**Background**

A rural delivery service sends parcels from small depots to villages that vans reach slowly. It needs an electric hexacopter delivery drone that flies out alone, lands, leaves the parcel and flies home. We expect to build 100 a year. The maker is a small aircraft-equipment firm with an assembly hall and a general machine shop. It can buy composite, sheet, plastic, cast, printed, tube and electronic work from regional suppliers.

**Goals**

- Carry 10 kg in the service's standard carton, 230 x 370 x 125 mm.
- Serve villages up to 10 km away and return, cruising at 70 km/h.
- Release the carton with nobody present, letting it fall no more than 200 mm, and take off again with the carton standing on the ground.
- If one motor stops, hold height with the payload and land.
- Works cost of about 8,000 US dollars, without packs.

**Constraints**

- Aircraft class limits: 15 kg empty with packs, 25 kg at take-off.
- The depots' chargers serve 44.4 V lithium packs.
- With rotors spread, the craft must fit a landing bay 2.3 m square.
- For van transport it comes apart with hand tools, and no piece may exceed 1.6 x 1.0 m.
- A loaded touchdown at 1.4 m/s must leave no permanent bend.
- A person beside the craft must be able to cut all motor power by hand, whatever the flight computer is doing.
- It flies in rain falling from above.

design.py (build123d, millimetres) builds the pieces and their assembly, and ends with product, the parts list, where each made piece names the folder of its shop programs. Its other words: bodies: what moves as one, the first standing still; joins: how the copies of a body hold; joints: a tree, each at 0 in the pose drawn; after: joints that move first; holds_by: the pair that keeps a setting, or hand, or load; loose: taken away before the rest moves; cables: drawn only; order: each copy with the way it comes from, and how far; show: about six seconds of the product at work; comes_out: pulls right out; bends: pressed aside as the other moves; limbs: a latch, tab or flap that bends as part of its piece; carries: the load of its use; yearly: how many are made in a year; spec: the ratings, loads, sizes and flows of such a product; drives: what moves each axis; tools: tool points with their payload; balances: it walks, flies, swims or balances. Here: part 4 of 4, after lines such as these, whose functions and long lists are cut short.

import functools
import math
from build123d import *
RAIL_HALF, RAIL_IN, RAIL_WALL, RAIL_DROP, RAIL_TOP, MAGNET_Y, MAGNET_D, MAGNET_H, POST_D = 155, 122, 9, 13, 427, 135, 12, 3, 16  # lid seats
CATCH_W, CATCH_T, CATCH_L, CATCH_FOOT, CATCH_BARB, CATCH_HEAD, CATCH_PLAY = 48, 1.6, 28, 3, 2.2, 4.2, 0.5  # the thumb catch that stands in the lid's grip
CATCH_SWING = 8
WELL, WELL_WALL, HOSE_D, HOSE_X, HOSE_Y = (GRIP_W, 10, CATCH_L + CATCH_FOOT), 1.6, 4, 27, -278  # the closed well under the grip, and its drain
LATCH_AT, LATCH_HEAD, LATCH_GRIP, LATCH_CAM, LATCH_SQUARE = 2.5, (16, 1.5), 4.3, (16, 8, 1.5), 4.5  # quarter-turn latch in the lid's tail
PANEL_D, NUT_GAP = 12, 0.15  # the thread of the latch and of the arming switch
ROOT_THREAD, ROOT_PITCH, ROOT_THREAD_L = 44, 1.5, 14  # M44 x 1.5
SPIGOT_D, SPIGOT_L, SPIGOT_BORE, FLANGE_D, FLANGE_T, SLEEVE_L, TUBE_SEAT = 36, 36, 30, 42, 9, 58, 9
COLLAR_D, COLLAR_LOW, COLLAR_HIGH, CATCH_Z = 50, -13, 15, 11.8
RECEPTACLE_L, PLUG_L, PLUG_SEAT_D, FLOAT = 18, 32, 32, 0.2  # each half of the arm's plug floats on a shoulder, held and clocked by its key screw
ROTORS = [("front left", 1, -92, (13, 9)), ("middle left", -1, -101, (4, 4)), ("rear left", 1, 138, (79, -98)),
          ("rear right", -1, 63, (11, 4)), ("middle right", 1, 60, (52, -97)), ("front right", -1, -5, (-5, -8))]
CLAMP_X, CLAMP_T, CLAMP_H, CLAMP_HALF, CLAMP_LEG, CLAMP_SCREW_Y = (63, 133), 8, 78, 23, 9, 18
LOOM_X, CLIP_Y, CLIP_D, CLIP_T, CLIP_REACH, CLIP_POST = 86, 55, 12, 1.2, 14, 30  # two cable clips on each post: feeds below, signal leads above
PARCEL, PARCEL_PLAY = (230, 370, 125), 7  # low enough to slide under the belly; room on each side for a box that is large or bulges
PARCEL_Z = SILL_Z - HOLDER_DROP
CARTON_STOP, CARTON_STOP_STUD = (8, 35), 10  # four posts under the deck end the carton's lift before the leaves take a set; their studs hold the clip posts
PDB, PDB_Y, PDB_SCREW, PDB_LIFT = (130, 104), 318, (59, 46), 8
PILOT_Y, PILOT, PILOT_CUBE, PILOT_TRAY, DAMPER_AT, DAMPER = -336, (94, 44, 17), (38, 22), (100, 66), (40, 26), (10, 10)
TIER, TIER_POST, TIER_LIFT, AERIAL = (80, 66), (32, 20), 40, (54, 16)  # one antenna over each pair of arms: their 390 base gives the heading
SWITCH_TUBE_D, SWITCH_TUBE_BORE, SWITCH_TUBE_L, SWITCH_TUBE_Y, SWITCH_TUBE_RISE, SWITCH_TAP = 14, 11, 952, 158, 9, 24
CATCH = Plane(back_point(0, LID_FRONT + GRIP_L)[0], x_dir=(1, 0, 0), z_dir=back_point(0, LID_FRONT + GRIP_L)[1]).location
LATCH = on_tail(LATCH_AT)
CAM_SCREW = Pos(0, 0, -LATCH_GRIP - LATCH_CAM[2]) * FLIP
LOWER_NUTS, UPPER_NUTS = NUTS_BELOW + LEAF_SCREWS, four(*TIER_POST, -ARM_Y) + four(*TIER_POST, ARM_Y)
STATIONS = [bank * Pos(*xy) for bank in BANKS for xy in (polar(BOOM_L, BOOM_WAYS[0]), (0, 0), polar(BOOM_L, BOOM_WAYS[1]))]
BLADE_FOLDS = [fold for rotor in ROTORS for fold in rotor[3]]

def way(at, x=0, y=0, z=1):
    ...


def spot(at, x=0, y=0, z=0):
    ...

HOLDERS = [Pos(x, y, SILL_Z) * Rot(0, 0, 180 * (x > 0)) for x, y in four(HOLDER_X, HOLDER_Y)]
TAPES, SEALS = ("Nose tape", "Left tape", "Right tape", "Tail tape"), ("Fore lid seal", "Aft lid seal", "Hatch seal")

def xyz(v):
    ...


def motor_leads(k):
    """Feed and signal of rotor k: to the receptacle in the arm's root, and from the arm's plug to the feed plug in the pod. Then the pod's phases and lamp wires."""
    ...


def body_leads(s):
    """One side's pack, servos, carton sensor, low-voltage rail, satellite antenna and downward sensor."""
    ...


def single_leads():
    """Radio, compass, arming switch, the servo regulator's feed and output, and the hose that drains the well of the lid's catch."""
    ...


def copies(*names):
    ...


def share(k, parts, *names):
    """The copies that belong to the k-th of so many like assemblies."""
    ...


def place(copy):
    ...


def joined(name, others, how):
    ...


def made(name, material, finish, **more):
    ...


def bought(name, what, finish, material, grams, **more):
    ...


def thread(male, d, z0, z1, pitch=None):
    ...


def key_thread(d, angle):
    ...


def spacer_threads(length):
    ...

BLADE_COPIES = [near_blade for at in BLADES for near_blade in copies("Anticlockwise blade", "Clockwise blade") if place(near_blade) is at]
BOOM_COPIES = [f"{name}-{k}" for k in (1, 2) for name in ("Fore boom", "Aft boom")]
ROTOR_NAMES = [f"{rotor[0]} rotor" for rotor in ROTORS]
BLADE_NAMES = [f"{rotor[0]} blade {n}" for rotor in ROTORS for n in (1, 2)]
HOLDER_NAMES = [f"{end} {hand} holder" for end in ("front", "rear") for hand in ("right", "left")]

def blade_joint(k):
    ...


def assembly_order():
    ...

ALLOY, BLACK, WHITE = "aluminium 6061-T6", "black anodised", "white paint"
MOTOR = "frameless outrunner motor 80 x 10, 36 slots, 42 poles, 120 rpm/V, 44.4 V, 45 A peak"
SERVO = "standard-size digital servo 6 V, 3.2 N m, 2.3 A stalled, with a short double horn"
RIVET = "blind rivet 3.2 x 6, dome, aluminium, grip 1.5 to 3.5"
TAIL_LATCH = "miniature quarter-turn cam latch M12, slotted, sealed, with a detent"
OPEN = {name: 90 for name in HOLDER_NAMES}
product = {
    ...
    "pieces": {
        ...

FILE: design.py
        **made("Lid catch", "PETG", "white plastic"),
        **{k: v for name in ("Hatch frame", "Left shell rail", "Right shell rail", "Left lid rail", "Right lid rail", "Battery tray")
           for k, v in made(name, "PETG", "light grey plastic").items()},

        **{k: v for name in ("Lower deck", "Upper deck", "Pilot tray", "Antenna tier", "Arm clamp", "Leg socket", "Holder housing", "Holder spindle",
                             "Holder arm", "End bar", "Tube clamp", "Root spigot", "Arm tube", "Fore boom", "Aft boom", "End pod", "Middle pod", "Stator carrier", "Motor bell", "Propeller hub")
           for k, v in made(name, ALLOY, BLACK).items()},
        **made("Root socket", ALLOY, BLACK, threads=[thread(True, ROOT_THREAD, 0, -ROOT_THREAD_L, ROOT_PITCH)]),
        **made("Root collar", ALLOY, BLACK, threads=[thread(False, ROOT_THREAD, COLLAR_LOW, 0, ROOT_PITCH)]),
        # The legs are the springs: tempered to 39 HRC, they take 500 N each and 35 J in all, a touchdown at 1.6 m/s with the payload, without a set
        **made("Landing frame", "alloy steel 42CrMo4", "black paint"),
        **made("Cross tube", "aluminium 7075-T6", BLACK),
        **made("Bay frame", "aluminium 5052-H32", BLACK),
        **made("Tee", "aluminium A356", "black paint"),
        **made("Hub plate", ALLOY, "aluminium"),
        **made("Motor shaft", "stainless steel 303", "stainless steel"),
        **made("Blade sleeve", "stainless steel 303", "stainless steel"),
        **made("Guide leaf", "stainless spring steel 301", "stainless steel", flexible=True),
        **made("Anticlockwise blade", "PA6-GF30", "dark grey plastic"),
        **made("Clockwise blade", "PA6-GF30", "dark grey plastic"),
        **made("Lamp cover", "PC", "white plastic"),
        **made("Lamp board", "FR4", "white plastic"),
        **made("Distribution board", "FR4", "green plastic"),
        **made("Arm boot", "foam", "black rubber"),
        **made("Foot pad", "foam", "black rubber"),
        **made("Tube boot", "foam", "black rubber"),
        **made("Pad ring", "rubber EPDM", "#e8501e rubber"),
        **made("Bearing spacer", ALLOY, BLACK),
        **made("Switch tube", ALLOY, BLACK, threads=[thread(False, PANEL_D, SWITCH_TUBE_L, SWITCH_TUBE_L - SWITCH_TAP, 0.75)]),
        **{name: {"bought": size, "finish": "blackened steel"} for size, names in {
            "ISO7380 M3x5": ["Leaf screw", "Tee screw", "Cam screw"],
            "ISO7380 M3x6": ["Tray screw", "Board screw", "Pilot screw", "Tier screw"],
            "ISO7380 M3x8": ["Housing screw", "Servo screw"],
            "ISO7380 M4x8": ["Lower clamp screw", "Upper clamp screw", "Holder screw", "End bar screw", "Clip screw", "Tube clamp screw"],
            "ISO7380 M4x10": ["Side screw", "Leg socket screw"],
            "ISO7380 M4x12": ["Rail screw", "Motor screw"],
            "ISO4762 M3x10": ["Hub screw"],
            "ISO4762 M4x20": ["Pinch screw", "Tube pinch screw"],
            "ISO4762 M4x30": ["Leg bolt"],
            "ISO4026 M3x8": ["Key screw"],
            "ISO4026 M3x5": ["Catch screw"]}.items() for name in names},
        **{name: {"bought": size} for name, size in {
            "Hatch screw": "ISO7380 M3x5", "Earth screw": "ISO7380 M3x5", "Belly screw": "ISO7380 M4x8", "Lamp screw": "ISO7380 M3x16", "Blade bolt": "ISO7380 M5x25",
            "Blade nut": "ISO7040 M5", "Leg nut": "ISO10511 M4", "Stop pin": "ISO2338 3x10",
            "Belly washer": "ISO7089 M4", "Clinch nut": "CLINCH M3", "Belly standoff": "STANDOFF M4x14", "Hatch insert": "INSERT M3x4",
            "Seat magnet": "MAGNET 12x3", "Lid magnet": "MAGNET 12x3", "Outer ring": "BEARING 6901", "Inner ring": "BEARING 6901"}.items()},
        **bought("Sleeve rivet", RIVET, BLACK, "aluminium AlMg3.5", 0.3, set=True),
        **bought("Pod rivet", RIVET, BLACK, "aluminium AlMg3.5", 0.3, set=True),
        **bought("Circlip", "shaft circlip DIN 471 12 x 1, groove 11.5 x 1.1", "blackened steel", "spring steel", 0.5),
        **bought("Friction washer", "PTFE washer 8.4 x 18 x 1", "white plastic", "PTFE", 0.5),
        **bought("Wave washer", "wave spring 8.4 x 18 x 0.18, stainless, three waves, free height 1.1, 40 N at 0.7", "stainless steel", "stainless spring steel 301", 0.3),
        **bought("Holder bush", "flanged plain bush 10 x 12 x 10, flange 18, plastic", "dark grey plastic", "acetal (POM)", 0.7),
        **bought("Holder washer", "large or penny washer ISO7093 M4, 12 x 1, zinc steel", "zinc steel", "mild steel", 0.8),
        **bought("Deck pillar", "round aluminium spacer 8 x 78, M4 both ends", BLACK, ALLOY, 10, threads=[thread(False, 4, 0, 12), thread(False, 4, CLAMP_H, CLAMP_H - 12)]),
        **bought("Board post", "aluminium spacer 6 x 8, M3 male-female", BLACK, ALLOY, 0.6, threads=spacer_threads(PDB_LIFT)),
        **bought("Tier post", "aluminium spacer 6 x 40, M3 male-female", BLACK, ALLOY, 3, threads=spacer_threads(TIER_LIFT)),
        **bought("Clip post", "aluminium round spacer M4 x 30, threaded, outside 8", "aluminium", ALLOY, 3.2, threads=[thread(False, 4, 0, CLIP_POST)]),
        **bought("Carton stop", "aluminium spacer 8 x 35, M4 male-female, stud 10", BLACK, ALLOY, 4.7, threads=[thread(True, 4, 0, -CARTON_STOP_STUD)]),
        **bought("Cable clip", "nylon P-clip 12 mm, 10 wide, M4, black", "black plastic", "PA6", 0.95, flexible=True),
        # On its four mounts the flight controller swings at 25 Hz upright and 14 Hz sideways, well under the rotors' 38 to 133 Hz
        **bought("Damper", "silicone gel mount 10 x 10 M3, stud and tapped hole, 0.6 N/mm, 0.2 N/mm in shear", "white rubber", "silicone", 2, threads=spacer_threads(DAMPER[1])),
        **bought("Grommet", "rubber grommet for a 12 mm hole, 12 x 8, 2 mm panel", "black rubber", "rubber", 0.95, flexible=True),
        **bought("Phase grommet", "oval rubber grommet for a 17 x 7.5 slot, 3 mm panel", "black rubber", "rubber EPDM", 0.4, flexible=True),
        **bought("Tee bush", "flanged nylon cable bush 22 x 20 x 18", "black plastic", "PA6", 1.8),
        **{k: v for name, grams in zip(TAPES, (6, 6, 6, 4.5))
           for k, v in bought(name, f"acrylic foam bonding tape 1.5 thick, cut for the {name.split()[0].lower()}", "light grey rubber", "foam", grams).items()},
        **{k: v for name, metres in zip(SEALS, (1.55, 0.5, 0.65))
           for k, v in bought(name, f"soft closed-cell EPDM foam tape 2 thick, self-adhesive, {metres} m", "light grey rubber", "foam", round(1.3 * metres, 1)).items()},
        **bought("Tail latch", TAIL_LATCH, "white plastic", "PA6", 1, threads=[thread(True, PANEL_D, 0, 0.1 - LATCH_GRIP, 0.75)]),
        **bought("Latch spindle", TAIL_LATCH, "zinc steel", "zinc", 2, threads=[thread(False, 3, CAM_SCREW.position.Z, CAM_SCREW.position.Z + 5.5)]),
        **bought("Latch cam", "flat cam 16 with a 4.5 square hole, for the quarter-turn latch", "zinc steel", "mild steel", 2),
        **bought("Battery strap", "hook-and-loop battery strap 20 x 550", "black fabric", "fabric", 12, flexible=True),
        **bought("Stator core", MOTOR, "dark grey paint", "electrical steel M270-35A", 90),
        **bought("Stator winding", MOTOR, "copper", "copper", 70),
        **bought("Magnet ring", MOTOR, "blackened steel", "mild steel S235", 80),
        **bought("Speed controller", "round potted speed controller 12S 80 A, sensorless, opto-coupled input, with capacitors, a 12 V 0.3 A lamp output and three keyed sockets",
                 "black plastic", ALLOY, 52),
        **bought("Feed plug", "keyed plug, 2 x 45 A and 3 signal contacts", "yellow plastic", "PA6", 3.5),
        **bought("Phase plug", "keyed angle plug, 3 x 45 A", "yellow plastic", "PA6", 5),
        **bought("Lamp plug", "keyed plug, 2 x 2 A", "white plastic", "PA6", 0.2),
        **bought("Servo case", SERVO, "black plastic", "PA6", 63.8),
        **bought("Servo output", SERVO, "aluminium", ALLOY, 3.2),
        **bought("Arm plug", "keyed round plug 32, 4 x 60 A and 6 signal contacts", "black plastic", "PA6", 22, threads=[key_thread(PLUG_SEAT_D, 0)]),
        **bought("Arm receptacle", "keyed round receptacle 36, 4 x 60 A and 6 signal contacts", "black plastic", "PA6", 20, threads=[key_thread(SPIGOT_D, -90)]),
        **bought("Battery pack", "lithium-polymer pack 12S 44.4 V 8 Ah 25C, with 125 A fuse, protection board and thermistor", "dark grey plastic", "PVC", 1950),
        **bought("Pack plug", "anti-spark plug and board socket with 7 mm bullets, 150 A", "red plastic", "PA6", 28),
        **bought("Motor plug", "XT60 plug and board socket, 60 A", "yellow plastic", "PA6", 7),
        **bought("Flight controller", "flight controller 5 V 3 W on its carrier: three inertial units, barometer, 14 outputs, 12 A servo rail", "dark grey plastic", ALLOY, 75),
        **bought("Servo regulator", "potted switching regulator, 12S in, 6 V 10 A out, 20 A peak", "black plastic", ALLOY, 36),
        **bought("Compass", "three-axis compass module 5 V 0.1 W", "black plastic", "ABS", 6),
        **bought("Radio", "data and command radio 900 MHz, 5 V 2 W, with its antenna", "black plastic", "ABS", 25),
        **bought("Satellite antenna", "RTK satellite receiver with antenna, for heading as one of a pair, 5 V 0.6 W", "black plastic", "ABS", 45),
        **bought("Range finder", "lidar range finder 12 m, 5 V 0.7 W", "black plastic", "ABS", 10),
        **bought("Landing camera", "landing camera module 5 V 1 W", "black plastic", "ABS", 15),
        **bought("Carton sensor", "infrared reflex sensor 5 V 0.1 W", "black plastic", "ABS", 4),
        **bought("Arming switch", "lit latching push switch 12 mm, 60 V 0.5 A, IP67", "red plastic", "PA6", 5, threads=[thread(True, PANEL_D, 0, -10, 0.75)]),
        **bought("Latch nut", "panel nut M12 x 0.75", "nickel", "brass C360", 1.3, threads=[thread(False, PANEL_D, 0, 2.5, 0.75)]),
        **bought("Carton", "shipping carton 230 x 370 x 125, empty", "#b58a55 paint", "card", 160, prop=True),
    },
    "bodies": {
        "frame": copies("Lower deck"),
        **{name: share(k, 6, "Inner ring", "Bearing spacer", "Magnet ring", "Motor bell", "Motor shaft", "Circlip", "Propeller hub", "Hub screw", "Hub plate", "Friction washer", "Wave washer",
                       "Blade sleeve", "Blade bolt", "Blade nut")
           for k, name in enumerate(ROTOR_NAMES)},
        **{name: [copy] for name, copy in zip(BLADE_NAMES, BLADE_COPIES)},
        **{name: share(k, 4, "Holder spindle", "Holder arm", "Holder washer", "Holder screw", "Servo output") for k, name in enumerate(HOLDER_NAMES)},
        "lid": copies("Lid", "Cap", "Left lid rail", "Right lid rail", "Lid magnet", "Tail latch", "Latch nut"),
        "tail latch": copies("Latch spindle", "Latch cam", "Cam screw"),
        "carton": copies("Carton"),
    },
    # All screws in metal take medium thread locker; the blade and leg bolts have lock nuts, and each root collar its catch screw
    "joins": [
        *[[f"{a}-1", f"{b}-1", "glue"] for a, b in (
            ("Upper waist", "Upper shell"), ("Left shell rail", "Upper shell"), ("Right shell rail", "Upper shell"), ("Lower waist", "Belly"),
            *((tape, held) for tape in TAPES for held in ("Upper shell", "Cover ledge")),
            *((seal, "Cover ledge") for seal in SEALS), ("Hatch frame", "Cover ledge"), ("Lid catch", "Hatch frame"),
            ("Cap", "Lid"), ("Left lid rail", "Lid"), ("Right lid rail", "Lid"))],
        # The avionics sit on foam tape, and peel off for changing
        *[[f"{a}-1", f"{b}-1", "glue"] for a, b in (("Flight controller", "Pilot tray"), ("Compass", "Lower deck"), ("Servo regulator", "Lower deck"),
                                                    ("Radio", "Belly"), ("Range finder", "Belly"), ("Landing camera", "Belly"))],
        *joined("Satellite antenna", "Antenna tier", "glue"),
        *[[sensor, frame, "glue"] for sensor, frame in zip(copies("Carton sensor"), copies("Bay frame"))],
        *[[copy, f"{'Left' if place(copy).position.X > 0 else 'Right'} {rail} rail-1", "glue"] for name, rail in (("Seat magnet", "shell"), ("Lid magnet", "lid")) for copy in copies(name)],
        *[[copy, f"Bay frame-{b + 1}", "press"] for b in range(2) for copy in share(b, 2, "Belly standoff")],
        *[[copy, f"Landing frame-{b + 1}", "glue"] for b in range(2) for copy in share(b, 2, "Foot pad", "Pad ring")],
        *[[nut, "Lower deck-1" if k < len(LOWER_NUTS) else "Upper deck-1", "press"] for k, nut in enumerate(copies("Clinch nut"))],
        *joined("Grommet", "Lower deck", "snap"),
        *joined("Phase grommet", "End pod, Middle pod", "snap"),
        *[join for name in ("Feed plug", "Phase plug", "Lamp plug") for join in joined(name, "Speed controller", "press")],
        *joined("Hatch insert", "Hatch frame", "press"),
        *joined("Holder bush", "Holder housing", "press"),
        *joined("Pack plug", "Distribution board", "solder"),
        *joined("Motor plug", "Distribution board", "solder"),
        *[[strap, held, "tie"] for strap in copies("Battery strap") for held in copies("Battery pack")],  # drawn tight and shut by hook and loop
        *joined("Arm clamp", "Root socket", "clamp"),
        *joined("Tube clamp", "Switch tube", "clamp"),
        *joined("Tube boot", "Switch tube", "glue"),
        *joined("Arm boot", "Root socket", "glue"),
        *[[pin, clamp, "press"] for pin, clamp in zip(copies("Stop pin"), copies("Arm clamp")[0::2])],
        *joined("Tee bush", "Tee", "glue"),
        *joined("Arm tube", "Root spigot", "glue"),
        *[[boom, other, "glue"] for n, boom in enumerate(BOOM_COPIES) for other in (f"Tee-{n + 1}", f"End pod-{n + 1}", f"Middle pod-{n // 2 + 1}")],
        *[[tube, tee, "glue"] for tube, tee in zip(copies("Arm tube"), copies("Tee"))],
        *joined("Stator core", "Stator carrier", "glue"),
        *joined("Outer ring", "Stator carrier", "press"),  # with retaining compound for 150 C, which holds it when the warm carrier has grown
        *joined("Inner ring", "Motor shaft", "press"),  # a push fit, shut in between bell and circlip, so that the bell draws off
        *joined("Motor shaft", "Motor bell", "press"),
        *joined("Magnet ring", "Motor bell", "glue"),
        *joined("Circlip", "Motor shaft", "snap"),
    ],
    "joints": [
        *[{"name": name, "type": "hinge", "on": "frame", "moves": name, "at": xyz(at.position), "axis": xyz(way(at))} for name, at in zip(ROTOR_NAMES, STATIONS)],
        *[blade_joint(k) for k in range(12)],
        *[{"name": name, "type": "hinge", "on": "frame", "moves": name, "at": xyz(at.position), "axis": [0, 0, math.copysign(1, at.position.X * at.position.Y)], "range": [0, 90]}
          for name, at in zip(HOLDER_NAMES, HOLDERS)],
        {"name": "lid", "type": "slide", "on": "frame", "moves": "lid", "at": [0, 0, RAIL_TOP], "axis": [0, 0, 1], "range": [0, 80], "comes_out": True,
         "after": {"lid catch": CATCH_SWING, "tail latch": 90}, "holds_by": "hand"},
        {"name": "tail latch", "type": "hinge", "on": "lid", "moves": "tail latch", "at": xyz(LATCH.position), "axis": xyz(way(LATCH)), "range": [0, 90],
         "holds_by": ["Tail latch-1", "Latch spindle-1"]},
        {"name": "carton", "type": "slide", "on": "frame", "moves": "carton", "at": [0, 0, PARCEL_Z], "axis": [0, 0, -1], "range": [0, PARCEL_Z], "after": OPEN,
         "loose": True},  # it only lies on the four arms, and drops when they open
    ],
    "limbs": [{"name": "lid catch", "of": "Lid catch-1", "box": [[-CATCH_W, -WELL[1], 1 - CATCH_L], [CATCH_W, WELL[1], 2 * CATCH_HEAD]],
               "at": xyz(spot(CATCH, 0, -CATCH_PLAY - CATCH_T / 2, 1 - CATCH_L)), "axis": [1, 0, 0], "range": [0, CATCH_SWING]}],
    "bends": [[leaf, "Carton-1"] for leaf in copies("Guide leaf")],
    "drives": [
        # 120 rpm/V gives 0.08 N m an ampere: 25 A for good, 40 A at the peak
        # A rotor lifts 44 N at 2900 rpm and 1.6 N m, which hovers 27 kg, and 83 N at 4000 rpm and 3 N m
        *[{"joint": name, "by": share(k, 6, "Stator core", "Magnet ring"), "rated": 2, "peak": 3.1, "speed": 24000} for k, name in enumerate(ROTOR_NAMES)],
        *[{"joint": name, "by": share(k, 4, "Servo case", "Servo output"), "rated": 1, "peak": 3.2, "speed": 300} for k, name in enumerate(HOLDER_NAMES)],
    ],
    "tools": [{"on": "Carton-1", "at": [0, 0, PARCEL_Z + PARCEL[2] / 2], "payload_kg": 10}],
    "carries": [{"on": copies("Holder arm"), "newtons": 190}],  # the payload at full thrust
    # Rails
    #   44.4 V, 80 A in hover, 210 A peak: two packs in parallel, each by a 125 A fuse and 8 AWG to a 150 A plug (the disconnect), through the shunts of the distribution board
    #   Motor return, 210 A peak: through eight MOSFETs on that board, which conduct only while the arming switch feeds their gates,
    #     and only after a ninth has charged the speed controllers' capacitors through a resistor
    #   5 V A and 5 V B, 2 A each: two step-down converters on that board, each behind a 2 A fuse, by a lead each to the flight controller's two inputs
    #   6 V, 10 A: the servo regulator, behind a 3 A fuse on that board, by a 16 AWG pair to the controller's servo rail; the four servos take 9.2 A stalled
    #   12 V, 0.3 A: each speed controller's lamp output, by the lamp plug and two wires to its lamp board
    # Loads
    #   Rotor motor, 35 A peak from the supply: 40 A fuse, XT60, 12 AWG pair, arm plug, feed plug, 80 A controller in the pod, phase plug, three 14 AWG phases;
    #     command and speed by a three-core lead, opto-coupled; sensorless and braked electrically, so no encoder or brake leads.
    #     The banks are alike: the left middle motor is fed through the rear arm, the right one through the front arm
    #   Holder servos: a three-core lead each from the controller's outputs; with the motors cut off, they shut once both carton sensors see the carton, which is then clear of the arms
    #   Carton sensors, range finder, camera, radio, compass, satellite receivers: a lead each, on 5 V
    #   Arming switch, the stop button: by a three-core lead to the board. Off, it cuts the power of all six motors, whatever the controller does
    "cables": [*(cable for k in range(6) for cable in motor_leads(k)), *body_leads(1), *body_leads(-1), *single_leads()],
    "order": assembly_order(),
    "show": [
        {"move": {name: -fold for name, fold in zip(BLADE_NAMES, BLADE_FOLDS)}, "seconds": 1},
        {"light": True, "move": {name: 1080 * rotor[1] for name, rotor in zip(ROTOR_NAMES, ROTORS)}, "seconds": 2, "steady": True},
        {"move": {**OPEN, **{name: 1620 * rotor[1] for name, rotor in zip(ROTOR_NAMES, ROTORS)}}, "seconds": 1, "steady": True},
        {"move": {"carton": PARCEL_Z, **{name: 2520 * rotor[1] for name, rotor in zip(ROTOR_NAMES, ROTORS)}}, "seconds": 2, "steady": True},
    ],
    "spec": {"grams": 15000, "volts": 44.4},
}
